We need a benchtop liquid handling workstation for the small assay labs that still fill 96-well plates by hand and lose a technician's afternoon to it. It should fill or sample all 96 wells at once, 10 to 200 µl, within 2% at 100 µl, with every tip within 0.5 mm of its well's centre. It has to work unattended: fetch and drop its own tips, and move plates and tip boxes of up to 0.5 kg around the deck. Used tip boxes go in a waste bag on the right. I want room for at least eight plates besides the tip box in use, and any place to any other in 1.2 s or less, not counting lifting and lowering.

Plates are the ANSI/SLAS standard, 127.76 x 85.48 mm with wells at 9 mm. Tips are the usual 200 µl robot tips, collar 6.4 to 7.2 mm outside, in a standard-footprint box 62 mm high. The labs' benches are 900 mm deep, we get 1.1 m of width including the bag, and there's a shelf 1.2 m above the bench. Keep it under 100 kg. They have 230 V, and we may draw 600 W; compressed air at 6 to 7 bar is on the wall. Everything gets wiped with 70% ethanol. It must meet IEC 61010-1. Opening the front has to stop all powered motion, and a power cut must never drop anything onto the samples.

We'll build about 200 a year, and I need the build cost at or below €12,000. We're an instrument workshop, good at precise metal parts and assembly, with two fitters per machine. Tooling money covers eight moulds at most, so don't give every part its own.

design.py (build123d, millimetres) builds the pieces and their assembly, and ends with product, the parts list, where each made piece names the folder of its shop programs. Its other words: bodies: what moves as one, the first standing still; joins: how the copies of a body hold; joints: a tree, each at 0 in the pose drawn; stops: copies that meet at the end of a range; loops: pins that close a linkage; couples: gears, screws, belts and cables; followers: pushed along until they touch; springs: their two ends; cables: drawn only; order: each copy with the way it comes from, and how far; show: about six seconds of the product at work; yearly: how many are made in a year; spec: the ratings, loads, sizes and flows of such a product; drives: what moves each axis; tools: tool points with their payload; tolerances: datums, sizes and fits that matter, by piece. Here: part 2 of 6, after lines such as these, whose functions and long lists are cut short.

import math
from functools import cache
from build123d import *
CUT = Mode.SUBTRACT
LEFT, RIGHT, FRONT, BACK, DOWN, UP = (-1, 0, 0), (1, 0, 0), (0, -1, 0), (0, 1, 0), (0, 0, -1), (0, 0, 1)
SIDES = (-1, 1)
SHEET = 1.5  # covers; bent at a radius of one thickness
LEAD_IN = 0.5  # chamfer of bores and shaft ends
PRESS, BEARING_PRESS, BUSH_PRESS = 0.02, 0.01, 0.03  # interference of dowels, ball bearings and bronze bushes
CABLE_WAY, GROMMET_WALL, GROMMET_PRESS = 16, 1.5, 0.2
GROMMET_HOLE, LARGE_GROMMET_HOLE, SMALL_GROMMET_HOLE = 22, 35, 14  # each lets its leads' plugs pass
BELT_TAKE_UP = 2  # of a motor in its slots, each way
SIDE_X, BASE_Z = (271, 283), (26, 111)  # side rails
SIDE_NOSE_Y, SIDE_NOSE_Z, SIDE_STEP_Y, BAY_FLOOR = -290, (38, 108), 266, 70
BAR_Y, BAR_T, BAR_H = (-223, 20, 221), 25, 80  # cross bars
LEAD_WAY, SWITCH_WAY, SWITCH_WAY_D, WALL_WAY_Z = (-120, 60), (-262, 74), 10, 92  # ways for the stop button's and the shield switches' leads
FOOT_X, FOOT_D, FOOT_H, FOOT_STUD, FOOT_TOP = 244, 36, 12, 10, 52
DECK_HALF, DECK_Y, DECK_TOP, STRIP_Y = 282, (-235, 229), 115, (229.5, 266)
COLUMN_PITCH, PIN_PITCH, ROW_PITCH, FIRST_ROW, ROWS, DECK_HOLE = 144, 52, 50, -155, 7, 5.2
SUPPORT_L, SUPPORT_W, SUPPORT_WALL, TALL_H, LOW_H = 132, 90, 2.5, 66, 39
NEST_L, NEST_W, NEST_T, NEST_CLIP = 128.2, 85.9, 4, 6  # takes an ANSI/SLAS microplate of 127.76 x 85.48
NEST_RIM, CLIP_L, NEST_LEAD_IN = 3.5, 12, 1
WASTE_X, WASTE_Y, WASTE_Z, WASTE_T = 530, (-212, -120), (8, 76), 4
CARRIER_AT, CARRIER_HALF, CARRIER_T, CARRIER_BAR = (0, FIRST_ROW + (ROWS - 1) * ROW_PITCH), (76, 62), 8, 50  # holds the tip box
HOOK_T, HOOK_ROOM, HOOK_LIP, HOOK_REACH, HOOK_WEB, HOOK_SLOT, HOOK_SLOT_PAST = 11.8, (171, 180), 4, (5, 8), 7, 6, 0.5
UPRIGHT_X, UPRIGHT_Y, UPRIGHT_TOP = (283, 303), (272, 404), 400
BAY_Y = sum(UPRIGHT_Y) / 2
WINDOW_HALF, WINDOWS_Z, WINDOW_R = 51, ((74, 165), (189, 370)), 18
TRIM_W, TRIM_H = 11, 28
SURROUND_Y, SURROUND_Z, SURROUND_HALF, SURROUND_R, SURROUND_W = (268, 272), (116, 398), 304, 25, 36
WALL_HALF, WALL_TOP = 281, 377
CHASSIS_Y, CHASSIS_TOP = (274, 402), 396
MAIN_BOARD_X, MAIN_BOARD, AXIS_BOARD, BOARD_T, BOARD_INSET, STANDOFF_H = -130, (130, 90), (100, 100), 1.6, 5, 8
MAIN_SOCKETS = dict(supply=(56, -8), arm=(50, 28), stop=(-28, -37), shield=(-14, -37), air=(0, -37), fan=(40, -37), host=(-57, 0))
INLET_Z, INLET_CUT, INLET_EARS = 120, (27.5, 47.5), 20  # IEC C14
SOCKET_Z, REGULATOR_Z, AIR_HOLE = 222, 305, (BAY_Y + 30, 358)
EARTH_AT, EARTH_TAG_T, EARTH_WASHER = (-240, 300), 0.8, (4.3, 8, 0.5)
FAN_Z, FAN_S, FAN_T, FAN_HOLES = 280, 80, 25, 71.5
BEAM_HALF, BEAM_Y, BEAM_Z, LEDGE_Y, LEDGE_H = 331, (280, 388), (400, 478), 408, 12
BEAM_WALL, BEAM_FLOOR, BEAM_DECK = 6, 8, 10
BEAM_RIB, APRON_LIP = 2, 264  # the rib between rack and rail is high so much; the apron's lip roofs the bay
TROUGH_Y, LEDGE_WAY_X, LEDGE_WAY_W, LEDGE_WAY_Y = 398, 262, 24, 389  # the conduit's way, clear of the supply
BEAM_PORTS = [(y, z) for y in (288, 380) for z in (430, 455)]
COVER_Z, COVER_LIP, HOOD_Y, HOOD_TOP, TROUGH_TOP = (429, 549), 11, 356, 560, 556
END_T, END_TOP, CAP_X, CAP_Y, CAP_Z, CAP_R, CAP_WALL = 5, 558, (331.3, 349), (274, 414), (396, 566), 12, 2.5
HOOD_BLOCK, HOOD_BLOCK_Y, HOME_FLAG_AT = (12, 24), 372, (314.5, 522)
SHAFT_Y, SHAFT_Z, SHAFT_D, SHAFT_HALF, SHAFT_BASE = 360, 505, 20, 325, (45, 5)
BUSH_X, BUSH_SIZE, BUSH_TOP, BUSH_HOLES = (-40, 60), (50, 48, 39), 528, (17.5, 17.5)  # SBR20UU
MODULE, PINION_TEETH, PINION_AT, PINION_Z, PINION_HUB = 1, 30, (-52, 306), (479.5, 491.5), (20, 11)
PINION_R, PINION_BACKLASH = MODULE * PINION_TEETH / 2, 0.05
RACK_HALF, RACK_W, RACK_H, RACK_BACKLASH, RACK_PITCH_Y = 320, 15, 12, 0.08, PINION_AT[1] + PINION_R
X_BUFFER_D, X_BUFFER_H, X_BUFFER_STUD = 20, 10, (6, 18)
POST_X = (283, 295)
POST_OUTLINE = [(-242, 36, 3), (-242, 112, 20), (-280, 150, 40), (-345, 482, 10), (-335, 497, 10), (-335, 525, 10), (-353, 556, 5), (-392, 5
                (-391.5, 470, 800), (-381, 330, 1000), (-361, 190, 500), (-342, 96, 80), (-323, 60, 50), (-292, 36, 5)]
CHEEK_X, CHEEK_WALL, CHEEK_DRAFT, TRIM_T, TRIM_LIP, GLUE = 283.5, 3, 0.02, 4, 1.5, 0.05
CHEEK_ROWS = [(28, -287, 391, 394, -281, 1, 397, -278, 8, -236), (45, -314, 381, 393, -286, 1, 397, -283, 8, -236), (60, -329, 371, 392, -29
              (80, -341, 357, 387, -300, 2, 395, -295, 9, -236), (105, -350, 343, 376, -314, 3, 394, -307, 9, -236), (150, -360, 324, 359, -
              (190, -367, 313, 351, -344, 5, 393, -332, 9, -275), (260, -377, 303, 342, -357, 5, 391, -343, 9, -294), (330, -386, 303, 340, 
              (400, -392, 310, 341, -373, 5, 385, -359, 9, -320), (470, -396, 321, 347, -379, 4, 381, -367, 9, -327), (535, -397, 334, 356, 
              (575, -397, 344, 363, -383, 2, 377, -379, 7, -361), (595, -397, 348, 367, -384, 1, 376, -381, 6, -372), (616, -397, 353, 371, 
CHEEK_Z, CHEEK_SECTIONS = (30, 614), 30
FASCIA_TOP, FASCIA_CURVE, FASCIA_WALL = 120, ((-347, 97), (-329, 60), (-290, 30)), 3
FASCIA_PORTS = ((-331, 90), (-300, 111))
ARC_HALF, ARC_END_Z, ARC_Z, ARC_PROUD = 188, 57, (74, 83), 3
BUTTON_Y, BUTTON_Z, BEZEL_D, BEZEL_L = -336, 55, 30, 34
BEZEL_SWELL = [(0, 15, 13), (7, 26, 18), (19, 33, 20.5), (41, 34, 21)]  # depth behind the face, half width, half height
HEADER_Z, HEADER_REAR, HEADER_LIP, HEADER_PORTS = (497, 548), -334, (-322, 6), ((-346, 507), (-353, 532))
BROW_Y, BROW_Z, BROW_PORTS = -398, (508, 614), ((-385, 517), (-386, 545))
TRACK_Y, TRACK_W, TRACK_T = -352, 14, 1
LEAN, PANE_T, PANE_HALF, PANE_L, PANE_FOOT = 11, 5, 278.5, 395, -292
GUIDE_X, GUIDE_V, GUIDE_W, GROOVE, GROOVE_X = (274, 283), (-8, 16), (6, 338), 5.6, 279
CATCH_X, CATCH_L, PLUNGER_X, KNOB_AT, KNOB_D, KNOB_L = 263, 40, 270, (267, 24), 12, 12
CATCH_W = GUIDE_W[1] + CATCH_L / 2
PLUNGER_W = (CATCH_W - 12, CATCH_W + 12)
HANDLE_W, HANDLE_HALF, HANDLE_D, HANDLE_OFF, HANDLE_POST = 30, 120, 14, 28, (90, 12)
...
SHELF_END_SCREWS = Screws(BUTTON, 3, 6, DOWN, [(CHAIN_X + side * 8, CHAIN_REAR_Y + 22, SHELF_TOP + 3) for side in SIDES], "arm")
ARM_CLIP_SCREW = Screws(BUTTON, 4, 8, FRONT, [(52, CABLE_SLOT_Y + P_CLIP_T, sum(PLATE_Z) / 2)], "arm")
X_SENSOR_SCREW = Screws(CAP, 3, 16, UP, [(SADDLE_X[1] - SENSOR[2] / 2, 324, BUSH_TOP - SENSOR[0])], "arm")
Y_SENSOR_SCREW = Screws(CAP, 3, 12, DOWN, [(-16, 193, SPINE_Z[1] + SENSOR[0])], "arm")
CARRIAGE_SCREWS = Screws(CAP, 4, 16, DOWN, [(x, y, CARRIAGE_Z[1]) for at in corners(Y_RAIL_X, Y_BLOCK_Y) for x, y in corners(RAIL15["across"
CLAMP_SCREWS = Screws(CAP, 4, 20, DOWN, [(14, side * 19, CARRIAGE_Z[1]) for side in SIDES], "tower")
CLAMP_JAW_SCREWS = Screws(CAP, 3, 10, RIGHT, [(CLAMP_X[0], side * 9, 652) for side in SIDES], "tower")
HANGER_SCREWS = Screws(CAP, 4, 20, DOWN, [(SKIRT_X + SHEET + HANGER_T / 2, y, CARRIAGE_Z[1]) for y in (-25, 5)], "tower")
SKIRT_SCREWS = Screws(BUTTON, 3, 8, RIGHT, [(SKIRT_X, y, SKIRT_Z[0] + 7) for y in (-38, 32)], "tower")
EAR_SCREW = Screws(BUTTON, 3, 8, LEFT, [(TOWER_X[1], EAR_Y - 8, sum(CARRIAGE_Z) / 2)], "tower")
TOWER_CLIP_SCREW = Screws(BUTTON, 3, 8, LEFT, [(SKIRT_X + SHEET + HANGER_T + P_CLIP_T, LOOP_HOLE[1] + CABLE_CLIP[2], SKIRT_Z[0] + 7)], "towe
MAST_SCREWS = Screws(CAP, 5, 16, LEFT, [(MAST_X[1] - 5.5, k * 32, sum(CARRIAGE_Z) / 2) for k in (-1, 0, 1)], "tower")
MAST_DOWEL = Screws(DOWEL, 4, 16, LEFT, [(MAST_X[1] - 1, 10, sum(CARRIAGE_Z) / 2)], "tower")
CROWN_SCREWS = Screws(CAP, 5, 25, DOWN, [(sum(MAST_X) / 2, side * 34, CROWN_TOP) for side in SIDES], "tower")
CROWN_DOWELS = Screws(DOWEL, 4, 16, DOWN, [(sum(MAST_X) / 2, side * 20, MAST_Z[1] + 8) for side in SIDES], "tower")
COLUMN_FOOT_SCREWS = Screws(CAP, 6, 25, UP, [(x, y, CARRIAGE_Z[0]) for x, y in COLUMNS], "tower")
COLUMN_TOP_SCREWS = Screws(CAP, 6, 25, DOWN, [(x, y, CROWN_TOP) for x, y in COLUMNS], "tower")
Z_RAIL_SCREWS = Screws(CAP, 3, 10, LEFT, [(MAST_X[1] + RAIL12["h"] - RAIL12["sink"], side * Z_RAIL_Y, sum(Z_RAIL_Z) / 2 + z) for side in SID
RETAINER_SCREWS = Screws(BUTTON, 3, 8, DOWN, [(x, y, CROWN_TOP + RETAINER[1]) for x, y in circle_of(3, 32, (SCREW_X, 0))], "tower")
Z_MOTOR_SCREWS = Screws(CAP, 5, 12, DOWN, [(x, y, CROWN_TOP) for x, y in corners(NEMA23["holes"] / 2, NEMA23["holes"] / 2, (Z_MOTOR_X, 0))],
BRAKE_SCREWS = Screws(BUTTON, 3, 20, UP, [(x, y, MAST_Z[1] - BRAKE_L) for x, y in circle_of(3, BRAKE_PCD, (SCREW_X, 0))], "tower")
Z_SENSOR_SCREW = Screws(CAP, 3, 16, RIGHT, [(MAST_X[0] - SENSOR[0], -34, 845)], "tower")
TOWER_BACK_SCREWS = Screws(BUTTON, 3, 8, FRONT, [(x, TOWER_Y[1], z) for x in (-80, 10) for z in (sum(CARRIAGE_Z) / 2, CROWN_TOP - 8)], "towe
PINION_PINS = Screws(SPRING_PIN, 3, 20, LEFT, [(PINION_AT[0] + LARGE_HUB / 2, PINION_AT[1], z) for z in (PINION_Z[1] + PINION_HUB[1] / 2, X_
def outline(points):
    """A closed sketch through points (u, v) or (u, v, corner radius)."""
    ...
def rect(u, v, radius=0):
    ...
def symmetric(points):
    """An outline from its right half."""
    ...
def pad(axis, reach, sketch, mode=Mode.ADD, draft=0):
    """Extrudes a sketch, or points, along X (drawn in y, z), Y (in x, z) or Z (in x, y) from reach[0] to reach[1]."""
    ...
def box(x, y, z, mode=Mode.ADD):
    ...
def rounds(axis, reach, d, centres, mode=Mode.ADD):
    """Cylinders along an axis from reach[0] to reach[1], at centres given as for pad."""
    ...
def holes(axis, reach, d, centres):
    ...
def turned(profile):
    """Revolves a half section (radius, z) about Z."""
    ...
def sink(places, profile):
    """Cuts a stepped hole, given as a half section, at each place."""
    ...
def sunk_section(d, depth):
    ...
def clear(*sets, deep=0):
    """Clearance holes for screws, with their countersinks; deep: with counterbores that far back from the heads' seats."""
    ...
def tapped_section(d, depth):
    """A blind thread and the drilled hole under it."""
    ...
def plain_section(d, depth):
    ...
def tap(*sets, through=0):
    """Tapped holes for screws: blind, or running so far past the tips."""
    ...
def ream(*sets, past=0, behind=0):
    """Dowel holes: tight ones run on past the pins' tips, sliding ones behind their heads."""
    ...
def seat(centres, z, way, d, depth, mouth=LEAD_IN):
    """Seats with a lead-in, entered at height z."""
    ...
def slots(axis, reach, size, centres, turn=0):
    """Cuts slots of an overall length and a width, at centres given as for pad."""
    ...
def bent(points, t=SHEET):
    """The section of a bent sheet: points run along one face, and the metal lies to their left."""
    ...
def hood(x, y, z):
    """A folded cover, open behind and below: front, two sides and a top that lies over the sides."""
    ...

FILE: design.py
# ---- Base and deck

@cache
def make_side_rail():
    low, high = BASE_Z
    with BuildPart() as rail:
        pad("X", SIDE_X, [(DECK_Y[0], low, 2), (UPRIGHT_Y[1], low, 2), (UPRIGHT_Y[1], BAY_FLOOR, 2), (SIDE_STEP_Y, BAY_FLOOR, 6), (SIDE_STEP_Y, high, 2), (DECK_Y[0] - 3, high),
                          (DECK_Y[0] - 12, SIDE_NOSE_Z[1]), (SIDE_NOSE_Y, SIDE_NOSE_Z[1], 12), (SIDE_NOSE_Y, SIDE_NOSE_Z[0], 10), (DECK_Y[0] - 12, SIDE_NOSE_Z[0], 6)])
        clear(BAR_SCREWS, UPRIGHT_SCREWS, POST_SCREWS)
        tap(WASTE_SCREWS, through=5)
        tap(STRIP_SCREWS)
        ream(UPRIGHT_DOWELS, POST_DOWELS, behind=4)
        holes("X", SIDE_X, SWITCH_WAY_D, [SWITCH_WAY])
    return rail.part


@cache
def make_cross_bar():
    y = BAR_Y[0]
    with BuildPart() as bar:
        box(both(SIDE_X[0]), span(y, BAR_T), (BASE_Z[1] - BAR_H, BASE_Z[1]))
        tap(BAR_SCREWS, DECK_SCREWS)
        sink([facing((side * FOOT_X, y, BASE_Z[1] - BAR_H), UP) for side in SIDES], tapped_section(FOOT_STUD, 28))
        holes("Y", span(y, BAR_T), CABLE_WAY, [LEAD_WAY])
    return bar.part


@cache
def make_foot():
    r, stud = FOOT_D / 2, FOOT_STUD / 2
    with BuildPart() as foot:
        turned([(0, 0), (r - 1, 0), (r, 1), (r, FOOT_H - 4), (r - 4, FOOT_H), (stud - 1.2, FOOT_H), (stud - 1.2, FOOT_H + 3), (stud, FOOT_H + 4.2), (stud, FOOT_TOP - 1), (stud - 1, FOOT_TOP), (0, FOOT_TOP)])
    return foot.part


def make_deck_plate():
    grid = [(i * COLUMN_PITCH + j * PIN_PITCH, FIRST_ROW + k * ROW_PITCH) for i in (-1, 0, 1) for j in (-1, 0, 1) for k in range(ROWS)]
    with BuildPart() as deck:
        pad("Z", (BASE_Z[1], DECK_TOP), rect(both(DECK_HALF), DECK_Y, 2))
        holes("Z", (BASE_Z[1], DECK_TOP), DECK_HOLE, grid)
        clear(DECK_SCREWS)
    return deck.part


def make_rear_deck_plate():
    with BuildPart() as strip:
        pad("Z", (BASE_Z[1], DECK_TOP), rect(both(SIDE_X[1]), STRIP_Y, 2))
        clear(STRIP_SCREWS)
    return strip.part


@cache
def support_section():
    """The fluted support profile. Its two ports take the nest's screws above and the deck pins below."""
    half_l, half_w, wall = SUPPORT_L / 2, SUPPORT_W / 2, SUPPORT_WALL
    with BuildSketch(mode=Mode.PRIVATE) as section:
        RectangleRounded(SUPPORT_L, SUPPORT_W, 3)
        RectangleRounded(SUPPORT_L - 2 * wall, SUPPORT_W - 2 * wall, 2, mode=CUT)
        with Locations(*corners(half_l - 22, half_w), *corners(half_l - 34, half_w)):
            Rectangle(5, 1.6, mode=CUT)
        with GridLocations(half_l + PIN_PITCH - 1, 1, 2, 1):
            Rectangle(half_l - PIN_PITCH - 1, wall)
        with GridLocations(2 * PIN_PITCH, 1, 2, 1):
            Circle(5)
            Circle(1.65, mode=CUT)
    return section.sketch


def support_body(height):
    with BuildPart() as body:
        pad("Z", (0, height), support_section())
        ports = [(side * PIN_PITCH, 0) for side in SIDES]
        holes("Z", (height - 10, height), 4, ports)
        holes("Z", (0, 9), SUPPORT_PINS.d - PRESS, ports)
    return body.part


@cache
def make_tall_support():
    return support_body(TALL_H)


def make_low_support():
    return support_body(LOW_H)


@cache
def nest_body():
    half_l, half_w = NEST_L / 2 + NEST_RIM, NEST_W / 2 + NEST_RIM
    top = (NEST_T, NEST_T + NEST_CLIP)
    with BuildPart() as nest:
        pad("Z", (0, NEST_T), rect(both(half_l), both(half_w), 2))
        for x, y in corners(NEST_L / 2 - CLIP_L - 2, NEST_W / 2 + NEST_RIM / 2):  # eight clips that stand round the plate
            box(span(x, CLIP_L), span(y, NEST_RIM), top)
        for x, y in corners(NEST_L / 2 + NEST_RIM / 2, NEST_W / 2 - CLIP_L - 2):
            box(span(x, NEST_RIM), span(y, CLIP_L), top)
        sink([Pos(side * PIN_PITCH, 0, NEST_T) for side in SIDES], sunk_section(NEST_SCREWS.d, NEST_T))
    return nest.part


@cache
def make_nest():
    top = NEST_T + NEST_CLIP
    with BuildPart() as nest:
        add(nest_body())
        pad("Z", (top - NEST_LEAD_IN, top), rect(both(NEST_L / 2), both(NEST_W / 2)), CUT, draft=-45)  # leads the plate in
    return nest.part


def carrier_body():
    with BuildPart() as base:
        pad("Z", (DECK_TOP, CARRIER_TOP), rect(both(CARRIER_HALF[0]), both(CARRIER_HALF[1]), 2))
        for side in SIDES:
            box(both(CARRIER_BAR), span(side * (NEST_W + NEST_RIM) / 2, NEST_RIM), (CARRIER_TOP, CARRIER_TOP + NEST_CLIP))
        holes("Z", (DECK_TOP, CARRIER_TOP), CARRIER_PINS.d - PRESS, [(side * PIN_PITCH, 0) for side in SIDES])
        sink(HOOK_SCREWS.local, sunk_section(HOOK_SCREWS.d, CARRIER_T))
    return base.part


def make_tip_carrier():  # takes an ANSI/SLAS tip box, 62 high with its tips
    top = CARRIER_TOP + NEST_CLIP
    with BuildPart() as base:
        add(carrier_body())
        pad("Z", (top - NEST_LEAD_IN, top), rect(both(NEST_L / 2), both(NEST_W / 2)), CUT, draft=-45)  # leads the box in
    return base.part


@cache
def carrier_hook_body():
    (floor, lip), (nose, throat), top = HOOK_ROOM, HOOK_REACH, HOOK_ROOM[1] + HOOK_LIP
    hooks = [point for y in (ROD_AT[1], -ROD_AT[1]) for point in ((y + throat + HOOK_WEB, floor, 3.5), (y + throat + HOOK_WEB, top, 2), (y - nose, top, 1), (y - nose, lip), (y + throat, lip, 3.5), (y + throat, floor, 3.5))]
    with BuildPart() as hook:
        pad("X", span(ROD_AT[0], HOOK_T), [(-CARRIER_HALF[1], CARRIER_TOP), (CARRIER_HALF[1], CARRIER_TOP), *hooks[1:], (-CARRIER_HALF[1], floor, 2)])
        sink([place for place in HOOK_SCREWS.local if place.position.X > 0], tapped_section(HOOK_SCREWS.d, HOOK_SCREWS.length + 2))
    return hook.part


@cache
def make_carrier_hook():  # the clamp rods come down before the hooks, and move back until their necks stand in the slots
    with BuildPart() as hook:
        add(carrier_hook_body())
        slots("Z", (HOOK_ROOM[1] - 1, HOOK_ROOM[1] + HOOK_LIP), (2 * HOOK_REACH[0] + HOOK_SLOT, HOOK_SLOT), [(ROD_AT[0], side * ROD_AT[1] - HOOK_REACH[0] + HOOK_SLOT_PAST) for side in SIDES], 90)
    return hook.part


def make_waste_bracket():
    (front, rear), top, hook = WASTE_Y, WASTE_Z[1], WASTE_X - 2 * WASTE_T - 1
    with BuildPart() as bracket:
        pad("Z", WASTE_Z, bent([(SIDE_X[1], front + 32), (SIDE_X[1], front), (WASTE_X, front), (WASTE_X, rear)], WASTE_T))
        pad("Y", (front, front + WASTE_T), [(hook - 10, top), (hook, top), (hook, top + 11, 3), (hook - 18, top + 11, 1), (hook - 18, top + 6, 1), (hook - 10, top + 6, 2)])  # hook for the bag
        for k in range(3):
            pad("Y", (front, front + WASTE_T), rect(span(WASTE_X - 34 - 56 * k, 42), (WASTE_Z[1] - 28, WASTE_Z[1] - 8), 3), CUT)
        holes("Y", (front, front + WASTE_T), 6, [(WASTE_X - 34 - 56 * k, WASTE_Z[0] + 24) for k in range(3)])
        clear(WASTE_SCREWS)
    return bracket.part


# ---- Rear frame and electronics bay

@cache
def make_upright():
    with BuildPart() as upright:
        pad("X", UPRIGHT_X, rect(UPRIGHT_Y, (BASE_Z[0], UPRIGHT_TOP), 2))
        for z in WINDOWS_Z:
            pad("X", UPRIGHT_X, rect(span(BAY_Y, 2 * WINDOW_HALF), z, WINDOW_R), CUT)
        tap(UPRIGHT_SCREWS, through=8)
        tap(CHASSIS_SCREWS, SURROUND_SCREWS, BACK_SCREWS, BEAM_SCREWS)
        ream(BEAM_DOWELS, UPRIGHT_DOWELS, past=1)
    return upright.part


@cache
def make_foot_trim():
    x, low = UPRIGHT_X[1], BASE_Z[0]
    with BuildPart() as trim:
        pad("Y", UPRIGHT_Y, [(x, low), (x + TRIM_W, low, 2), (x + TRIM_W - 3, low + TRIM_H, 3), (x, low + TRIM_H)])
        pad("Z", (low, low + TRIM_H), [(x, UPRIGHT_Y[0]), (x + TRIM_W, UPRIGHT_Y[0], 8), (x + TRIM_W, UPRIGHT_Y[1], 8), (x, UPRIGHT_Y[1])], Mode.INTERSECT)
    return trim.part


def make_surround():
    (low, top), inner = SURROUND_Z, SURROUND_HALF - SURROUND_W
    with BuildPart() as surround:
        pad("Y", SURROUND_Y, [(inner, low, 2), (SURROUND_HALF, low, 2), (SURROUND_HALF, top, SURROUND_R), (-SURROUND_HALF, top, SURROUND_R), (-SURROUND_HALF, low, 2), (-inner, low, 2), (-inner, top - SURROUND_W, 8), (inner, top - SURROUND_W, 8)])
        clear(SURROUND_SCREWS)
        tap(WALL_SCREWS, WALL_THUMB_SCREW, through=1)
    return surround.part


def make_rear_wall():
    with BuildPart() as wall:
        pad("Y", (SURROUND_Y[0] - SHEET, SURROUND_Y[0]), rect(both(WALL_HALF), (BAY_FLOOR + 6.5, WALL_TOP), 4))
        holes("Y", (SURROUND_Y[0] - SHEET, SURROUND_Y[0]), SMALL_GROMMET_HOLE, [(LEAD_WAY[0], WALL_WAY_Z)])
        clear(WALL_SCREWS, WALL_THUMB_SCREW)
    return wall.part


def make_back_cover():
    y = (UPRIGHT_Y[1], UPRIGHT_Y[1] + SHEET)
    with BuildPart() as cover:
        pad("Y", y, rect(both(UPRIGHT_X[1]), (BAY_FLOOR, UPRIGHT_TOP - 1), 3))
        with BuildSketch(mode=Mode.PRIVATE) as vents:
            with Locations((-60, 150)), GridLocations(12, 1, 24, 1):
                SlotOverall(60, 5, rotation=90)
        pad("Y", y, vents.sketch, CUT)
        clear(BACK_SCREWS)
    return cover.part


def make_chassis():
    x, left, right, floor = SIDE_X[1], (-SIDE_X[1], -WALL_IN), (WALL_IN, SIDE_X[1]), (BAY_FLOOR, BAY_FLOOR + SHEET)
    with BuildPart() as chassis:
        pad("Y", CHASSIS_Y, bent([(-x, CHASSIS_TOP), (-x, BAY_FLOOR), (x, BAY_FLOOR), (x, CHASSIS_TOP)]))
        pad("X", left, rect(span(BAY_Y, INLET_CUT[0]), span(INLET_Z, INLET_CUT[1]), 1), CUT)
        holes("X", left, 4.2, [(p.position.Y, p.position.Z) for p in INLET_SCREWS.places])
        holes("X", left, 16.2, [(BAY_Y, SOCKET_Z)])
        holes("X", left, SMALL_GROMMET_HOLE, [AIR_HOLE])
        with BuildSketch(mode=Mode.PRIVATE) as grille:
            with Locations((BAY_Y, FAN_Z)), GridLocations(1, 8, 1, 8):
                SlotOverall(58, 5)
        pad("X", right, grille.sketch, CUT)
        holes("Z", floor, 4.2, MAIN_BOARD_HOLES)
        holes("Z", floor, 5.4, [EARTH_AT])
        clear(CHASSIS_SCREWS, SUPPLY_SCREWS, REGULATOR_SCREWS, FAN_SCREWS)
    return chassis.part


def bare_board(size):
    with BuildPart() as board:
        pad("Z", (0, BOARD_T), rect(both(size[0] / 2), both(size[1] / 2)))
        holes("Z", (0, BOARD_T), 3.2, corners(size[0] / 2 - BOARD_INSET, size[1] / 2 - BOARD_INSET))
    return board.part


def make_main_board():
    with BuildPart() as board:
        add(bare_board(MAIN_BOARD))
        holes("Z", (0, BOARD_T), 1.8, [(MAIN_SOCKETS["supply"][0] + 3.5, MAIN_SOCKETS["supply"][1] - 4.8)])  # the supply socket's peg
    return board.part


@cache
def make_axis_board():
    return bare_board(AXIS_BOARD)


# ---- Rear beam

def beam_section(under=0, over=0):
    """under, over: what the extrusion has to spare for milling."""
    (front, rear), (low, top), corner = BEAM_Y, BEAM_Z, min(under, 1)
    with BuildSketch() as section:
        add(outline([(front, low - under, corner), (LEDGE_Y, low - under, corner), (LEDGE_Y, low + LEDGE_H, 1), (rear, low + LEDGE_H, 2), (rear, top + over, corner), (front, top + over, corner)]))
        add(outline(rect((front + BEAM_WALL, rear - BEAM_WALL), (low + BEAM_FLOOR, top - BEAM_DECK), 2)), mode=CUT)
        with Locations(*BEAM_PORTS):
            Circle(6)
            Circle(2.5, mode=CUT)
    return section.sketch


def ledge_way():
    """A notch that is open behind, so that the conduit is laid in with its plugs on."""
    left, right = span(LEDGE_WAY_X, LEDGE_WAY_W)
    return [(left, LEDGE_WAY_Y, 5), (right, LEDGE_WAY_Y, 5), (right, LEDGE_Y), (left, LEDGE_Y)]

def make_beam():
    with BuildPart() as beam:
        pad("X", both(BEAM_HALF), beam_section())
        box(both(BEAM_HALF), (RACK_PITCH_Y - MODULE + RACK_W, SHAFT_Y - SHAFT_BASE[0] / 2), (BEAM_Z[1], BEAM_Z[1] + BEAM_RIB))  # rack and rail lie against it
        clear(BEAM_SCREWS)
        holes("Z", (BEAM_Z[1] - BEAM_DECK, BEAM_Z[1]), 11.5, [(p.position.X, p.position.Y) for p in BEAM_SCREWS.places])  # ways for the key
        pad("Z", BEAM_Z, ledge_way(), CUT)
        ream(BEAM_DOWELS, behind=3)
        tap(SHAFT_SCREWS, RACK_SCREWS, through=4)
        tap(APRON_SCREWS, TROUGH_CLIP_SCREW, through=1)
        tap(END_SCREWS, COVER_SCREWS, HOOD_SCREWS, TROUGH_SCREWS)
    return beam.part


def rack_gaps():
    """The middles of the rack's tooth gaps; one takes a tooth of the pinion."""
    pitch, mesh = math.pi * MODULE, ARM_X + PINION_AT[0]
    return [mesh + k * pitch for k in range(math.ceil((2 - RACK_HALF - mesh) / pitch), math.floor((RACK_HALF - 2 - mesh) / pitch) + 1)]


def make_rack():
    half, slope, tip = math.pi * MODULE / 4 + RACK_BACKLASH / 2, math.tan(math.radians(20)), RACK_PITCH_Y - MODULE
    wide, narrow = half + MODULE * slope, half - 1.25 * MODULE * slope
    teeth = [p for x in rack_gaps() for p in ((x - wide, tip), (x - narrow, tip + 2.25 * MODULE), (x + narrow, tip + 2.25 * MODULE), (x + wide, tip))]
    with BuildPart() as rack:
        pad("Z", (BEAM_Z[1], BEAM_Z[1] + RACK_H), [(-RACK_HALF, tip), *teeth, (RACK_HALF, tip), (RACK_HALF, tip + RACK_W), (-RACK_HALF, tip + RACK_W)])
        clear(RACK_SCREWS)
    return rack.part


@cache
def make_beam_end_plate():
    with BuildPart() as plate:
        pad("X", (BEAM_HALF, BEAM_HALF + END_T), rect((BEAM_Y[0], LEDGE_Y), (BEAM_Z[0] + 1, END_TOP), 8))
        clear(END_SCREWS, END_CAP_SCREWS, HOOD_BLOCK_SCREWS)
        holes("X", (BEAM_HALF, BEAM_HALF + END_T), 4, [HOME_FLAG_AT])  # M4
    return plate.part


@cache
def make_hood_block():
    (side, length), top = HOOD_BLOCK, HOOD_TOP - SHEET
    with BuildPart() as block:
        box((BEAM_HALF - side, BEAM_HALF), span(HOOD_BLOCK_Y, length), (top - side, top))
        tap(HOOD_BLOCK_SCREWS, HOOD_TOP_SCREWS, through=side)
    return block.part


@cache
def end_cap_body(wall=0):
    """The end cap's outside, or the room so far inside it."""
    with BuildPart(mode=Mode.PRIVATE) as body:
        pad("X", (CAP_X[0], CAP_X[1] - wall), rect((CAP_Y[0] + wall, CAP_Y[1] - wall), (CAP_Z[0] + wall, CAP_Z[1] - wall), CAP_R - wall), draft=1)
        fillet(body.faces().sort_by(Axis.X)[-1].edges(), 8 - wall)
    return body.part


@cache
def make_end_cap():
    floor = CAP_X[1] - CAP_WALL - BEAM_HALF
    with BuildPart() as cap:
        add(end_cap_body())
        add(end_cap_body(CAP_WALL), mode=CUT)
        with Locations(*END_CAP_SCREWS.places[:2]):
            add(Solid.revolve(Plane.XZ * outline([(1.15, -END_T), (2.9, -END_T), (3.1, -floor), (1.05, -floor)]), 360, Axis.Z))
    return cap.part


def make_beam_cover():
    y = BEAM_Y[0] - SHEET
    with BuildPart() as cover:
        pad("X", both(BEAM_HALF), bent([(y + COVER_LIP, COVER_Z[1]), (y, COVER_Z[1]), (y, COVER_Z[0])]))
        clear(COVER_SCREWS)
    return cover.part


def make_beam_apron():
    y, root = BEAM_Y[0], BEAM_Z[0] + 2 * SHEET
    with BuildPart() as apron:
        pad("Y", (y - SHEET, y), rect(both(BEAM_HALF), (root, COVER_Z[0] - 1), 1))
        pad("X", both(SURROUND_HALF), bent([(APRON_LIP, BEAM_Z[0]), (y, BEAM_Z[0]), (y, root + 1)]))
        clear(APRON_SCREWS)
    return apron.part


def make_beam_hood():
    y = BEAM_Y[1] + SHEET
    with BuildPart() as cover:
        pad("X", both(BEAM_HALF), bent([(y, BEAM_Z[1] - 20), (y, HOOD_TOP), (HOOD_Y, HOOD_TOP)]))
        clear(HOOD_SCREWS, HOOD_TOP_SCREWS)
    return cover.part


def make_trough_wall():
    with BuildPart() as wall:
        pad("Y", (LEDGE_Y, LEDGE_Y + SHEET), rect(both(BEAM_HALF), (BEAM_Z[0], TROUGH_TOP), 1))
        clear(TROUGH_SCREWS)
    return wall.part


# ---- Front frame

@cache
def make_post():
    with BuildPart() as post:
        pad("X", POST_X, POST_OUTLINE)
        tap(POST_SCREWS, CATCH_SCREWS, POST_BLANKS, through=6)
        ream(POST_DOWELS, past=4)
        clear(HEADER_SCREWS, BROW_SCREWS, FASCIA_SCREWS, CHEEK_SCREWS)
        holes("X", POST_X, SWITCH_WAY_D, [SWITCH_WAY])
    return post.part


def header_section():
    (low, top), (lip_y, lip_t), fin = HEADER_Z, HEADER_LIP, BROW_Z[1] - 2
    with BuildSketch() as section:
        add(outline([(pane_y(low, 5), low, 2), (HEADER_REAR, low, 4), (HEADER_REAR, top - lip_t, 1), (lip_y, top - lip_t, 1), (lip_y, top, 2), (pane_y(top, 9), top, 3),
                     (pane_y(fin - 4, 9), fin - 4, 1), (-374, fin - 4, 1), (-374, fin, 1), (pane_y(fin, 5), fin, 1)]))
        with Locations(*HEADER_PORTS):
            Circle(2.5, mode=CUT)
        with Locations((-348, 519.5)):
            SlotOverall(17, 9, mode=CUT)
    return section.sketch


def make_header():
    with BuildPart() as header:
        pad("X", both(POST_X[0]), header_section())
        tap(HEADER_SCREWS)
        tap(HEADER_BLANKS, through=1)
    return header.part


def make_nose_track():
    with BuildPart() as track:
        box(both(POST_X[0] - 1), span(TRACK_Y, TRACK_W), (HEADER_Z[1], HEADER_Z[1] + TRACK_T))
    return track.part


def brow_section():
    low, top = BROW_Z
    with BuildSketch() as section:
        add(outline([(BROW_Y, low, 3), (pane_y(low, -6), low, 1), (pane_y(low, -6), low + 3, 1), (BROW_Y + 3, low + 3, 1), (BROW_Y + 3, top - 3, 1), (pane_y(top, -4), top - 3, 0.5), (pane_y(top, -4), top, 0.5), (BROW_Y, top, 4)]))
        (y0, z0), (y1, z1) = BROW_PORTS
        add(outline(rect((BROW_Y + 1, y0 + 2), (low + 1, z0))))
        add(outline(rect((BROW_Y + 1, y1), span(z1, 3))))
        with Locations(*BROW_PORTS):
            Circle(4.5)
            Circle(1.65, mode=CUT)
    return section.sketch


def make_header_cover():
    with BuildPart() as brow:
        pad("X", both(POST_X[0]), brow_section())
        tap(BROW_SCREWS)
    return brow.part


def fascia_curve(outward=0):
    """The arc of the fascia's front, or one that lies so far outside it."""
    arc = Edge.make_three_point_arc(*FASCIA_CURVE)
    return [arc.arc_center + (Vector(*p) - arc.arc_center) * (1 + outward / arc.radius) for p in FASCIA_CURVE]


def fascia_section():
    wall, rear, crest = FASCIA_WALL, DECK_Y[0] - 1, (-270, PANE_FOOT - 5)
    outer, inner = fascia_curve(), fascia_curve(-wall)
    inner[0] += Vector(0.3, -1.5)
    with BuildSketch() as section:
        with BuildLine():
            FilletPolyline((rear, DECK_TOP), (crest[0], FASCIA_TOP), (crest[1], FASCIA_TOP), outer[0], radius=15)
            ThreePointArc(*outer)
            Line(outer[2], inner[2])
            ThreePointArc(*inner)
            FilletPolyline(inner[0], (crest[1] + 0.6, FASCIA_TOP - wall), (crest[0], FASCIA_TOP - wall), (rear, DECK_TOP - wall), radius=12)
            Line((rear, DECK_TOP - wall), (rear, DECK_TOP))
        make_face()
        for y, z in FASCIA_PORTS:
            add(outline(rect(span(y, 2.5), (z, z + (12.5 if z < 100 else 6)))))
        with Locations(*FASCIA_PORTS):
            Circle(4)
            Circle(1.6, mode=CUT)
    return section.sketch


def make_fascia():  # one section from end to end, sawn from a profile
    with BuildPart() as fascia:
        pad("X", both(POST_X[0]), fascia_section())
        holes("Y", (BUTTON_Y - 10, BUTTON_Y + 45), BEZEL_D + 0.2, [(0, BUTTON_Z)])
    return fascia.part


def make_fascia_trim():
    near, far = fascia_curve(GLUE), fascia_curve(ARC_PROUD)
    with BuildPart() as trim:
        with BuildSketch(Plane.YZ):
            with BuildLine():
                ThreePointArc(*near)
                ThreePointArc(*far)
                Line(near[0], far[0])
                Line(near[2], far[2])
            make_face()
        extrude(amount=ARC_HALF + 1, both=True)
        with BuildSketch(Plane.XZ):
            with BuildLine():
                ThreePointArc((-ARC_HALF, ARC_END_Z), (0, ARC_Z[0]), (ARC_HALF, ARC_END_Z))
                ThreePointArc((-ARC_HALF, ARC_END_Z + 1.5), (0, ARC_Z[1]), (ARC_HALF, ARC_END_Z + 1.5))
                for side in SIDES:
                    Line((side * ARC_HALF, ARC_END_Z), (side * ARC_HALF, ARC_END_Z + 1.5))
            make_face()
        extrude(amount=400, mode=Mode.INTERSECT)
    return trim.part


def make_button_bezel():  # a swelling that lies on the fascia, on a spigot
    r, arc, at = BEZEL_D / 2, Edge.make_three_point_arc(*fascia_curve(GLUE)), [(0, BUTTON_Z)]
    with BuildPart() as bezel:
        for depth, wide, high in BEZEL_SWELL:
            with BuildSketch(Plane.XZ.offset(-BUTTON_Y - depth)), Locations(*at):
                Ellipse(wide, high)
        loft()
        holes("X", both(2 * BEZEL_D), 2 * arc.radius, [tuple(arc.arc_center)[:2]])
        with Locations(facing((0, BUTTON_Y, BUTTON_Z), BACK)):
            add(Solid.revolve(Plane.XZ * outline([(0, 0), (r - 3, 0), (r, -3), (r, -BEZEL_L), (0, -BEZEL_L)]), 360, Axis.Z))
        holes("Y", (BUTTON_Y + 3, BUTTON_Y + BEZEL_L), BEZEL_D - 6, at)
        holes("Y", (BUTTON_Y, BUTTON_Y + 3), 16.4, at)
    return bezel.part


def cheek_stations():
    """Rows at even steps along the cheek's front, on curves that pass through the given rows and never overshoot them."""
    rows = CHEEK_ROWS
    steps = [math.hypot(b[0] - a[0], 2 * (b[1] - a[1]), b[9] - a[9]) for a, b in zip(rows, rows[1:])]
    rates = [[(v - u) / h for u, v in zip(a, b)] for a, b, h in zip(rows, rows[1:], steps)]
    slopes = [rates[0], *([2 * p * q / (p + q) if p * q > 0 else 0 for p, q in zip(a, b)] for a, b in zip(rates, rates[1:])), rates[-1]]
    stations = []
    for i in range(CHEEK_SECTIONS):
        s, k = i * sum(steps) / (CHEEK_SECTIONS - 1), 0
        while k < len(steps) - 1 and s > steps[k]:
            s, k = s - steps[k], k + 1
        t, h = s / steps[k], steps[k]
        stations.append([(1 + 2 * t) * (1 - t) ** 2 * a + t * (1 - t) ** 2 * h * p + t * t * (3 - 2 * t) * b + t * t * (t - 1) * h * q for a, b, p, q in zip(rows[k], rows[k + 1], slopes[k], slopes[k + 1])])
    return stations


def cheek_points(row):
    """The right cheek's outside at one height, from the front face round to the rear edge."""
    _, front, facet, edge_x, edge_y, step, rim_x, rim_y, land, rear = row
    shoulder = POST_X[1] + 8
    return [(CHEEK_X, front), (facet, front + CHEEK_DRAFT * (facet - CHEEK_X)), (edge_x, edge_y), (edge_x + 0.3, edge_y + step), (rim_x, rim_y), (rim_x, rim_y + land),
            (shoulder, rear - CHEEK_DRAFT * (shoulder - CHEEK_X) - 0.2), (CHEEK_X, rear)]


def skin(sections, side):
    """A smooth solid through level outlines, given as (height, points)."""
    return Solid.make_loft([Wire.make_polygon([(side * x, y, z) for x, y in points]) for z, points in sections])


def cheek_bounds(side, wall):
    """The drafted top and bottom of the cheek, or of the room in it."""
    low, top, rise = CHEEK_Z[0] + wall, CHEEK_Z[1] - wall, CHEEK_DRAFT * 130
    face = Plane.XZ * outline([(side * (CHEEK_X - 10), low), (side * (CHEEK_X + 120), low + rise), (side * (CHEEK_X + 120), top - rise), (side * (CHEEK_X - 10), top)])
    return Solid.extrude(face, (0, -420, 0))


@cache
def cheek_outside(side):
    return (skin([(row[0], cheek_points(row)) for row in cheek_stations()], side) & cheek_bounds(side, 0)).solid()


@cache
def cheek_room(side):
    """What the mould's core fills: the cheek's inside, less the three screw bosses."""
    stations, sections, w = cheek_stations(), [], CHEEK_WALL
    for k, row in enumerate(stations):
        a, b = stations[max(k - 1, 0)], stations[min(k + 1, len(stations) - 1)]
        fore, aft = (w * math.hypot(1, (b[i] - a[i]) / (b[0] - a[0])) for i in (1, 9))
        front, facet, edge, step, rim, land, shoulder, rear = cheek_points(row)
        edge_y = max(edge[1] + 1.5, facet[1] + fore + 0.5)
        step_y = max(step[1] + w, edge_y + 0.5)
        ridge_y = max(rim[1] + min(w, (land[1] - rim[1]) / 2 - 0.8), step_y + 0.3)
        sections.append((row[0], [(CHEEK_X - 2, front[1] + fore), (facet[0] - 2, facet[1] + fore), (edge[0] - w - 1, edge_y), (step[0] - w - 1, step_y), (rim[0] - w, ridge_y),
                                  (rim[0] - w, max(land[1] - w + 0.8, ridge_y + 1.5)), (shoulder[0] - 1, shoulder[1] - aft), (CHEEK_X - 2, rear[1] - aft)]))
    with BuildPart() as room:
        add(skin(sections, side) & cheek_bounds(side, w))
        start = POST_X[1] - GUIDE_X[0] - 3
        screws = [p for p in CHEEK_SCREWS.places if p.position.X * side > 0]
        sink(screws, [(2.1, -start), (3.3, -start), (4, -start - 70), (1, -start - 70), (1.5, -start - 17), (1.9, -start - 17)])
    return room.part


def cheek(side):
    with BuildPart() as shell:
        add(cheek_outside(side))
        add(cheek_room(side), mode=CUT)
    return shell.part


def make_left_cheek():
    return cheek(-1)


def make_right_cheek():
    return cheek(1)


def trim_sections():
    """The band on the cheek's facet: (height, inner edge, outer edge)."""
    return [(row[0], *((x + 2 * GLUE, y) for x, y in cheek_points(row)[1:3])) for row in cheek_stations()]


def cheek_trim(side, behind=0):
    """behind: the band's back is set so much further in."""
    with BuildPart() as trim:
        add(skin([(z, [(a[0] - behind, a[1]), (b[0] - behind, b[1]), (b[0] + TRIM_T, b[1] - 0.1), (a[0] + TRIM_T, a[1] - TRIM_LIP + 0.1), (a[0] - behind, a[1] - TRIM_LIP)]) for z, a, b in trim_sections()], side))
        box(both(500), (-500, 0), (CHEEK_Z[0] + 2, CHEEK_Z[1] - 2), Mode.INTERSECT)
    return trim.part


def make_left_cheek_trim():
    return cheek_trim(-1)


def make_right_cheek_trim():
    return cheek_trim(1)


# ---- Shield, drawn upright about the middle of its lower edge

def shield_holes(screws):
    return [(p.position.Y, p.position.Z) for p in screws.local if p.position.X > 0]


def make_shield():
    with BuildPart() as pane:
        pad("Y", both(PANE_T / 2), rect(both(PANE_HALF), (0, PANE_L), 3))
        holes("Y", both(PANE_T / 2), CLEARANCE[3], [(side * KNOB_AT[0], KNOB_AT[1]) for side in SIDES])
        holes("Y", both(PANE_T / 2), 3, [(side * PLUNGER_X, PLUNGER_W[0] - SHIELD_TRAVEL) for side in SIDES])  # the lower balls drop in here
        holes("Y", both(PANE_T / 2), CLEARANCE[HANDLE_SCREWS.d], [(side * HANDLE_POST[0], HANDLE_W) for side in SIDES])
        holes("Y", (PANE_T / 2 - 3, PANE_T / 2), 6.1, [(side * PLUNGER_X, CATCH_W) for side in SIDES])  # for the switches' magnets
    return pane.part


def make_shield_handle():
    face, (x, d) = -PANE_T / 2, HANDLE_POST
    with BuildPart() as handle:
        rounds("X", both(HANDLE_HALF), HANDLE_D, [(face - HANDLE_OFF, HANDLE_W)])
        fillet(handle.edges().filter_by(GeomType.CIRCLE), 3)
        rounds("Y", (face - HANDLE_OFF, face), d, [(side * x, HANDLE_W) for side in SIDES])
        sink(HANDLE_SCREWS.local, plain_section(3.3, HANDLE_SCREWS.length + 1))
    return handle.part


@cache
def make_shield_knob():  # ends the shield's travel against the catch
    r = KNOB_D / 2
    with BuildPart() as knob:
        turned([(0, 0), (r - LEAD_IN, 0), (r, LEAD_IN), (r, KNOB_L - 1.5), (r - 1.5, KNOB_L), (0, KNOB_L)])
        sink([FLIP], tapped_section(3, 7))
    return knob.part


@cache
def make_shield_track():
    with BuildPart() as track:
        box(GUIDE_X, GUIDE_V, GUIDE_W)
        box((GUIDE_X[0], GROOVE_X), both(GROOVE / 2), GUIDE_W, CUT)
        holes("X", GUIDE_X, CLEARANCE[3.5], shield_holes(CHEEK_SCREWS))
        holes("X", (GUIDE_X[0], GUIDE_X[0] + 3), COUNTERBORE[3.5], shield_holes(CHEEK_SCREWS))
    return track.part


@cache
def make_shield_catch():
    with BuildPart() as catch:
        pad("X", (CATCH_X, GUIDE_X[1]), rect(both(GUIDE_V[1]), span(CATCH_W, CATCH_L), 2))
        box((CATCH_X, GROOVE_X), both(GROOVE / 2), span(CATCH_W, CATCH_L), CUT)
        holes("X", (CATCH_X, GUIDE_X[1]), CLEARANCE[3], shield_holes(CATCH_SCREWS))
        holes("Y", (-GUIDE_V[1], 0), 6, [(PLUNGER_X, w) for w in PLUNGER_W])  # M6: ball plungers, whose drag carries the pane
        holes("Y", (0, GUIDE_V[1]), 6, [(PLUNGER_X, CATCH_W)])  # M6: switch
    return catch.part


# ---- Arm

def seats_of(screws, axis):
    """Where a set's screws stand, seen along an axis."""
    return [{"X": (p.Y, p.Z), "Y": (p.X, p.Z), "Z": (p.X, p.Y)}[axis] for p in (place.position for place in screws.places)]


def make_saddle():
    (front, neck), rear, foot, top = NECK_Y, SHAFT_Y + BUSH_SIZE[1] / 2, BUSH_TOP + SADDLE_FOOT, PLATE_Z[0]
    bore, outside, width = BEARING_6800
    with BuildPart() as saddle:
        pad("X", SADDLE_X, [(front, BUSH_TOP), (rear, BUSH_TOP), (rear, foot), (neck, foot), (neck, top), (front, top)])
        pad("Z", (foot, top), rect((-30, 30), (322, neck + 10), 8), CUT)
        holes("Z", (BUSH_TOP, top), outside - 2, [PINION_AT])
        seat([PINION_AT], BUSH_TOP, UP, outside - BEARING_PRESS, width)
        seat([PINION_AT], top, DOWN, outside - BEARING_PRESS, width)
        holes("Z", (BUSH_TOP, top), 6, [SENSOR_HOLE])
        clear(SADDLE_SCREWS, deep=top - foot)
        tap(PLATE_SCREWS, X_SENSOR_SCREW)
        ream(PLATE_DOWELS, past=1)
        sink([facing((x, *X_BUFFER_AT), (-side, 0, 0)) for x, side in zip(SADDLE_X, SIDES)], tapped_section(X_BUFFER_STUD[0], X_BUFFER_STUD[1] + 1.5))
    return saddle.part


def make_arm_plate():
    half, front, rear = ARM_HALF - SHEET, BOX_Y[0] + SHEET, BOX_Y[1] - SHEET
    with BuildPart() as plate:
        pad("Z", PLATE_Z, symmetric([(SPINE_HALF, TONGUE_Y, 4), (SPINE_HALF, front, 3.5), (half, front, 2), (half, rear, 2)]))
        pad("Z", PLATE_Z, rect(CABLE_SLOT_X, (CABLE_SLOT_Y, rear + 10), 5), CUT)
        holes("Z", PLATE_Z, 17.5, [PINION_AT])
        holes("Z", PLATE_Z, 6, [SENSOR_HOLE])
        clear(PLATE_SCREWS, SPINE_SCREWS)
        ream(PLATE_DOWELS, behind=5)
        ream(SPINE_DOWELS, past=3)
        tap(MOUNT_SCREWS, Y_MOTOR_SCREWS, through=6)
        tap(BOX_SCREWS, BOX_BACK_SCREWS, ARM_CLIP_SCREW)
    return plate.part


def make_motor_mount():  # slides back to tighten the X belt, and leads the motor's heat into the arm
    (x, y), (half_x, half_y), (ear_x, ear_y), (throat, mouth) = X_MOTOR_AT, MOUNT_HALF, MOUNT_EARS, MOUNT_MOUTH
    left, right, front, rear, z = x - half_x, x + half_x, y - half_y, y + half_y, (PLATE_Z[1], X_MOTOR_Z)
    foot = (PLATE_Z[1], PLATE_Z[1] + MOUNT_FOOT)
    with BuildPart() as mount:
        pad("Z", foot, [(left, ear_y, 2), (x - mouth, ear_y, 2), (x - mouth, front), (ear_x, front, 2), (ear_x, rear, 2), (left, rear, 2)])
        pad("Z", z, [(left, front), (right, front), (right, rear), (left, rear, 2)])
        holes("Z", z, NEMA23["pilot"] + 0.1, [X_MOTOR_AT])
        pad("Z", z, [(x - mouth, front), (x + mouth, front), (x + throat, y - 10), (x - throat, y - 10)], CUT)  # the belt's way
        slots("Z", foot, (CLEARANCE[5] + 2 * BELT_TAKE_UP, CLEARANCE[5]), seats_of(MOUNT_SCREWS, "Z"), 90)
        tap(X_MOTOR_SCREWS)
    return mount.part


def make_pinion_shaft():
    r, low, top, groove = BEARING_6800[0] / 2, PINION_Z[0], X_PULLEY_Z, PLATE_Z[0] + 0.1
    with BuildPart() as shaft:
        turned([(0, low), (r - LEAD_IN, low), (r, low + LEAD_IN), (r, BUSH_TOP - 8), (r + 1.4, BUSH_TOP - 8), (r + 1.4, BUSH_TOP), (r, BUSH_TOP), (r, groove), (CLIP_8[0] / 2, groove),
                (CLIP_8[0] / 2, groove + CLIP_8[2] + 0.05), (r, groove + CLIP_8[2] + 0.05), (r, top - LEAD_IN), (r - LEAD_IN, top), (0, top)])
        holes("X", both(r), PINION_PINS.d, [(0, z) for _, z in seats_of(PINION_PINS, "X")])
    return shaft.part


def gear_outline(teeth, backlash):
    """A spur gear of 20 degrees with a tooth on +y."""
    pitch, angle = MODULE * teeth / 2, math.radians(20)
    base, tip, root = pitch * math.cos(angle), pitch + MODULE, pitch - 1.25 * MODULE

    def half_width(r):
        roll = math.acos(min(1, base / r))
        return (math.pi * MODULE / 2 - backlash) / (2 * pitch) + math.tan(angle) - angle - math.tan(roll) + roll

    def point(r, turn):
        return -r * math.sin(turn), r * math.cos(turn)

    with BuildSketch(mode=Mode.PRIVATE) as gear:
        with BuildLine():
            for k in range(teeth):
                middle, step = 2 * math.pi * k / teeth, 2 * math.pi / teeth
                for side in SIDES:
                    Line(point(root, middle + side * half_width(base)), point(base, middle + side * half_width(base)))
                    ThreePointArc(*(point(r, middle + side * half_width(r)) for r in (base, pitch, tip)))
                Line(point(tip, middle - half_width(tip)), point(tip, middle + half_width(tip)))
                Line(point(root, middle + half_width(base)), point(root, middle + step - half_width(base)))
        make_face()
    return gear.sketch


def make_pinion():
    hub, top = PINION_HUB[0] / 2, PINION_Z[1] + PINION_HUB[1]
    with BuildPart() as pinion:
        pad("Z", PINION_Z, gear_outline(PINION_TEETH, PINION_BACKLASH))
        turned([(0, PINION_Z[1]), (hub, PINION_Z[1]), (hub, top - LEAD_IN), (hub - LEAD_IN, top), (0, top)])
        holes("Z", (PINION_Z[0], top), BEARING_6800[0], [(0, 0)])
        holes("X", both(hub), PINION_PINS.d, [(0, PINION_Z[1] + PINION_HUB[1] / 2)])
    return pinion.part


def spine_section(over=0):
    """over: what the extrusion has to spare for milling."""
    (low, top), (rib_x, rib_t), wall = SPINE_Z, SPINE_RIB, SPINE_WALL
    with BuildSketch() as section:
        add(outline(symmetric([(SPINE_HALF, low, 2), (SPINE_HALF, top + over, min(over, 1))])))
        add(outline(symmetric([(rib_x, low + wall, 2), (rib_x, low + rib_t, 2), (SPINE_HALF - wall, low + rib_t, 2), (SPINE_HALF - wall, top - rib_t, 2), (rib_x, top - rib_t, 2), (rib_x, top - wall, 2)])), mode=CUT)
    return section.sketch


def make_spine():
    with BuildPart() as spine:
        pad("Y", SPINE_Y, spine_section())
        for side in SIDES:
            box(span(side * (Y_RAIL_X + (RAIL15["w"] + Y_SHOULDER[0]) / 2), Y_SHOULDER[0]), Y_RAIL_Y, (SPINE_Z[1], SPINE_Z[1] + Y_SHOULDER[1]))
        tap(Y_RAIL_SCREWS, TENSIONER_SCREWS, SPINE_SCREWS, Y_SENSOR_SCREW, through=4)
        tap(SPINE_BLANKS, through=1)
        tap(NOSE_SCREWS)
        ream(SPINE_DOWELS, behind=4.5)
        holes("Z", (SPINE_Z[1] - SPINE_WALL, SPINE_Z[1]), 4, Y_BUFFERS)
    return spine.part

def make_nose_block():
    shoulder = SPINE_Z[0] - 2
    with BuildPart() as block:
        left, right = ([(foot, NOSE_Z[0], 2), (foot, shoulder, 5), (side * NOSE_HALF, shoulder, 2), (side * NOSE_HALF, NOSE_Z[1], 3)] for foot, side in zip(NOSE_FOOT, SIDES))
        pad("Y", NOSE_Y, [*right, *reversed(left)])
        holes("Y", NOSE_Y, ROLLER_STUD[0], [(0, ROLLER_Z)])
        pad("Y", (NOSE_Y[0] + ROLLER_SHANK, NOSE_Y[1]), rect(both(ROLLER_NUT_ROOM), (NOSE_Z[0] - 10, ROLLER_Z + ROLLER_NUT_ROOM), 5), CUT)
        clear(NOSE_SCREWS, JACK_SCREW)
        tap(KEEPER_SCREWS, through=7)
        sink([facing((side * NOSE_HALF, *NOSE_PILLAR_AT), (-side, 0, 0)) for side in SIDES], tapped_section(4, 9.5))
    return block.part


def make_keeper():  # hooks under the header's lip
    with BuildPart() as keeper:
        pad("X", KEEPER_X, rect((NOSE_Y[1], KEEPER_Y[1]), KEEPER_Z))
        box(KEEPER_X, (NOSE_Y[1], KEEPER_Y[0]), (HEADER_Z[1] - HEADER_LIP[1] - KEEPER_GAP, NOSE_Z[0]), CUT)
        clear(KEEPER_SCREWS)
    return keeper.part


def make_tensioner():
    z = (SPINE_Z[1], TENSIONER_Z[0])
    with BuildPart() as block:
        pad("Z", z, rect(both(TENSIONER_HALF[1]), TENSIONER_Y, 3))
        box(both(TENSIONER_HALF[0]), TENSIONER_Y, TENSIONER_Z)
        pad("Y", (IDLER_Y - 12.5, TENSIONER_Y[1]), rect(both(17), span(Y_BELT_Z, IDLER_L + IDLER_PLAY), 3.5), CUT)
        slots("Z", z, (10.5, CLEARANCE[4]), seats_of(TENSIONER_SCREWS, "Z"), 90)
        ream(IDLER_PIN)
        tap(JACK_SCREW, through=7)
    return block.part


@cache
def nose_cap_body(wall=0):
    """The nose cap's outside, or the room so far inside it."""
    (front, rear), low, top = NOSE_CAP_Y, NOSE_CAP_Z[0], NOSE_CAP_Z[1] - wall
    lean, draft = (top - low) * math.tan(math.radians(NOSE_CAP_LEAN)), (top - low) * NOSE_CAP_DRAFT
    with BuildPart(mode=Mode.PRIVATE) as body:
        pad("X", both(ARM_HALF), [(front + wall, low), (rear - wall, low), (rear - wall - 2 * draft, top), (front + wall + lean, top)])
        pad("Y", NOSE_CAP_Y, symmetric([(ARM_HALF - wall, low), (ARM_HALF - wall - draft, top)]), Mode.INTERSECT)
        fillet([edge for edge in body.edges() if edge.center().Z > low + 1], 4 - wall)
    return body.part


@cache
def nose_cap_room():
    """The inside, with the opening for spine and belt; its shoulders stand on the spine."""
    rear, half = NOSE_CAP_Y[1], SPINE_HALF + 2
    with BuildPart(mode=Mode.PRIVATE) as room:
        pad("Y", (rear - 10, rear), symmetric([(half + 2, NOSE_CAP_Z[0]), (half, SPINE_Z[1], 1), (BELT_WAY_HALF + 1, SPINE_Z[1], 1), (BELT_WAY_HALF, NOSE_Z[1], 3)]))
        add(nose_cap_body(), mode=Mode.INTERSECT)
        add(nose_cap_body(NOSE_CAP_WALL))
    return room.part


def make_nose_cap():
    with BuildPart() as cap:
        add(nose_cap_body())
        add(nose_cap_room(), mode=CUT)
        holes("X", both(ARM_HALF), CLEARANCE[4], [NOSE_PILLAR_AT])
    return cap.part


def vent_rows(middle, count):
    return [(0, middle + (k - (count - 1) / 2) * VENT_PITCH) for k in range(count)]


def make_rear_box():
    right = (ARM_HALF - SHEET, ARM_HALF)
    with BuildPart() as cover:
        hood(both(ARM_HALF), BOX_Y, (PLATE_Z[0], BOX_TOP))
        pad("Y", (BOX_Y[0], BOX_Y[0] + SHEET), rect(both(SPINE_HALF + 4), (PLATE_Z[0] - 10, NOSE_Z[1]), 3), CUT)
        slots("Y", (BOX_Y[0], BOX_Y[0] + SHEET), VENT, vent_rows(*FRONT_VENTS))
        holes("X", right, GROMMET_HOLE, [ARM_EXIT])
        holes("X", right, 5.4, seats_of(SHELF_SCREWS, "X"))
        clear(BOX_SCREWS, BOX_TOP_SCREWS)
    return cover.part


def make_rear_box_back():
    rear, top = BOX_Y[1], BOX_TOP - SHEET
    with BuildPart() as back:
        pad("X", both(ARM_HALF - SHEET - 0.3), bent([(rear, PLATE_Z[0]), (rear, top), (rear - 22, top)]))
        slots("Y", (rear - SHEET, rear), VENT, vent_rows(*BACK_VENTS))  # air enters beside the motors
        holes("Y", (rear - SHEET, rear), 4.2, ARM_BOARD_HOLES)
        holes("Z", (top - SHEET, top), 4.2, seats_of(BOX_TOP_SCREWS, "Z"))
        clear(BOX_BACK_SCREWS)
    return back.part


def make_chain_shelf():
    z, (front, step, rear) = (SHELF_TOP - SHELF_T, SHELF_TOP), SHELF_Y
    with BuildPart() as shelf:
        pad("Y", (step, rear), bent([(SHELF_X[1], SHELF_TOP), (ARM_HALF, SHELF_TOP), (ARM_HALF, SHELF_TOP - SHELF_DROP)], SHELF_T))
        pad("Z", z, [(SHELF_X[0], front, 3), (SHELF_X[1], front, 3), (SHELF_X[1], step), (SHELF_X[0], step)])
        holes("Z", z, GROMMET_HOLE, [(CHAIN_X, CHAIN_REAR_Y)])
        holes("Z", z, 3, seats_of(SHELF_END_SCREWS, "Z"))
        clear(SHELF_SCREWS)
    return shelf.part


# ---- Tower

def make_carriage():  # its ear holds the skirt's right side
    left, right, front, rear = SKIRT_X + SHEET, TOWER_X[1] - SHEET, SKIRT_FRONT + SHEET, TOWER_Y[1] - SHEET
    edge = MAST_X[0] + MAST_REBATE
    with BuildPart() as deck:
        pad("Z", CARRIAGE_Z, [(left, front, 2), (right, front, 2), (right, EAR_Y, 2), (edge, EAR_Y, 4), (edge, rear, 2), (left, rear, 2)])
        seat([(SCREW_X, 0)], CARRIAGE_Z[1], DOWN, BEARING_688[1] - BEARING_PRESS, BEARING_688[2])
        holes("Z", CARRIAGE_Z, BEARING_688[1] - 2, [(SCREW_X, 0)])
        holes("Z", CARRIAGE_Z, LARGE_GROMMET_HOLE, [LOOP_HOLE])
        holes("Z", CARRIAGE_Z, 4, [Z_BUFFER_AT])
        clear(CARRIAGE_SCREWS, CLAMP_SCREWS, HANGER_SCREWS, COLUMN_FOOT_SCREWS)
        tap(MAST_SCREWS, TOWER_BACK_SCREWS, EAR_SCREW)
        ream(MAST_DOWEL, past=1)
    return deck.part


def make_belt_clamp():
    back = pitch_radius(SMALL_TEETH, HTD) + HTD["back"]
    with BuildPart() as clamp:
        pad("Y", both(CLAMP_HALF), [(back, CLAMP_Z[0]), (CLAMP_X[2], CLAMP_Z[0]), (CLAMP_X[2], CLAMP_Z[1]), (CLAMP_X[1], CLAMP_Z[1]), (CLAMP_X[1], CLAMP_STEP), (back, CLAMP_STEP)])
        tap(CLAMP_SCREWS)
        tap(CLAMP_JAW_SCREWS, through=4)
    return clamp.part


def jaw_ribs():
    """The ribs stand between the belt's teeth."""
    pitch = HTD["pitch"]
    return [(IDLER_Y + pitch / 2 - HEAD_Y) % pitch + k * pitch for k in range(-8, 7)]


def make_belt_clamp_jaw():
    with BuildPart() as jaw:
        box(CLAMP_X[:2], both(CLAMP_HALF), (CLAMP_Z[0], CLAMP_Z[1] - 1))
        for y in jaw_ribs():
            box((CLAMP_X[1], CLAMP_X[1] + 0.8), span(y, 1), (CLAMP_Z[0], CLAMP_STEP - 1))
        clear(CLAMP_JAW_SCREWS)
    return jaw.part


def make_skirt_hanger():
    x, (front, rear), low, top = SKIRT_X + SHEET, HANGER_Y, SKIRT_Z[0] - 2, CARRIAGE_Z[0]
    with BuildPart() as hanger:
        pad("X", (x, x + HANGER_T), [(front, low, 2), (rear, low, 2), (rear, low + 18, 2), (rear - 24, low + 18, 6), (rear - 24, top), (front + 10, top), (front + 10, low + 18, 6), (front, low + 18, 2)])
        tap(HANGER_SCREWS, TOWER_CLIP_SCREW)
        tap(SKIRT_SCREWS, through=7)
    return hanger.part


def make_mast():
    (half, z), land = MAST_SLOT, MAST_X[1] + MAST_LAND
    with BuildPart() as mast:
        pad("X", MAST_X, rect(both(MAST_HALF), MAST_Z, 2))
        box((MAST_X[1], land), both(Z_RAIL_Y - RAIL12["w"] / 2), MAST_Z)
        box((MAST_X[0], MAST_X[0] + MAST_REBATE), both(MAST_HALF), (MAST_Z[0], CARRIAGE_Z[1]), CUT)
        pad("X", (MAST_X[0], land), rect(both(half), z, 5), CUT)
        clear(MAST_SCREWS, deep=7)
        tap(Z_RAIL_SCREWS, Z_SENSOR_SCREW, through=4)
        tap(CROWN_SCREWS)
        ream(MAST_DOWEL, behind=2)
        ream(CROWN_DOWELS, past=1)
    return mast.part


def make_crown():
    z, motor, screw = (MAST_Z[1], CROWN_TOP), (Z_MOTOR_X, 0), (SCREW_X, 0)
    with BuildPart() as crown:
        pad("Z", z, rect((CROWN_X, MAST_X[1]), (CROWN_Y, TOWER_Y[1] - SHEET), 4))
        pad("Z", (z[0], Z_MOTOR_Z), rect(span(Z_MOTOR_X, 60 + 2 * BELT_TAKE_UP), both(30), 5), CUT)
        for d, centres in ((NEMA23["pilot"] + 0.1, [motor]), (CLEARANCE[5], seats_of(Z_MOTOR_SCREWS, "Z"))):  # the motor slides to tighten its belt
            slots("Z", z, (d + 2 * BELT_TAKE_UP, d), centres)
        seat([screw], CROWN_TOP, DOWN, BEARING_708[1], 2 * BEARING_708[2])
        holes("Z", z, BEARING_708[1] - 4, [screw])
        holes("Z", z, 4, [Z_BUFFER_AT, *COVER_POSTS])
        clear(CROWN_SCREWS, COLUMN_TOP_SCREWS)
        tap(RETAINER_SCREWS, BRAKE_SCREWS, TOWER_BACK_SCREWS)
        ream(CROWN_DOWELS, behind=8)
    return crown.part


def make_retainer():
    z = (CROWN_TOP, CROWN_TOP + RETAINER[1])
    with BuildPart() as ring:
        rounds("Z", z, RETAINER[0], [(SCREW_X, 0)])
        holes("Z", z, BEARING_708[1] - 4, [(SCREW_X, 0)])
        clear(RETAINER_SCREWS)
    return ring.part
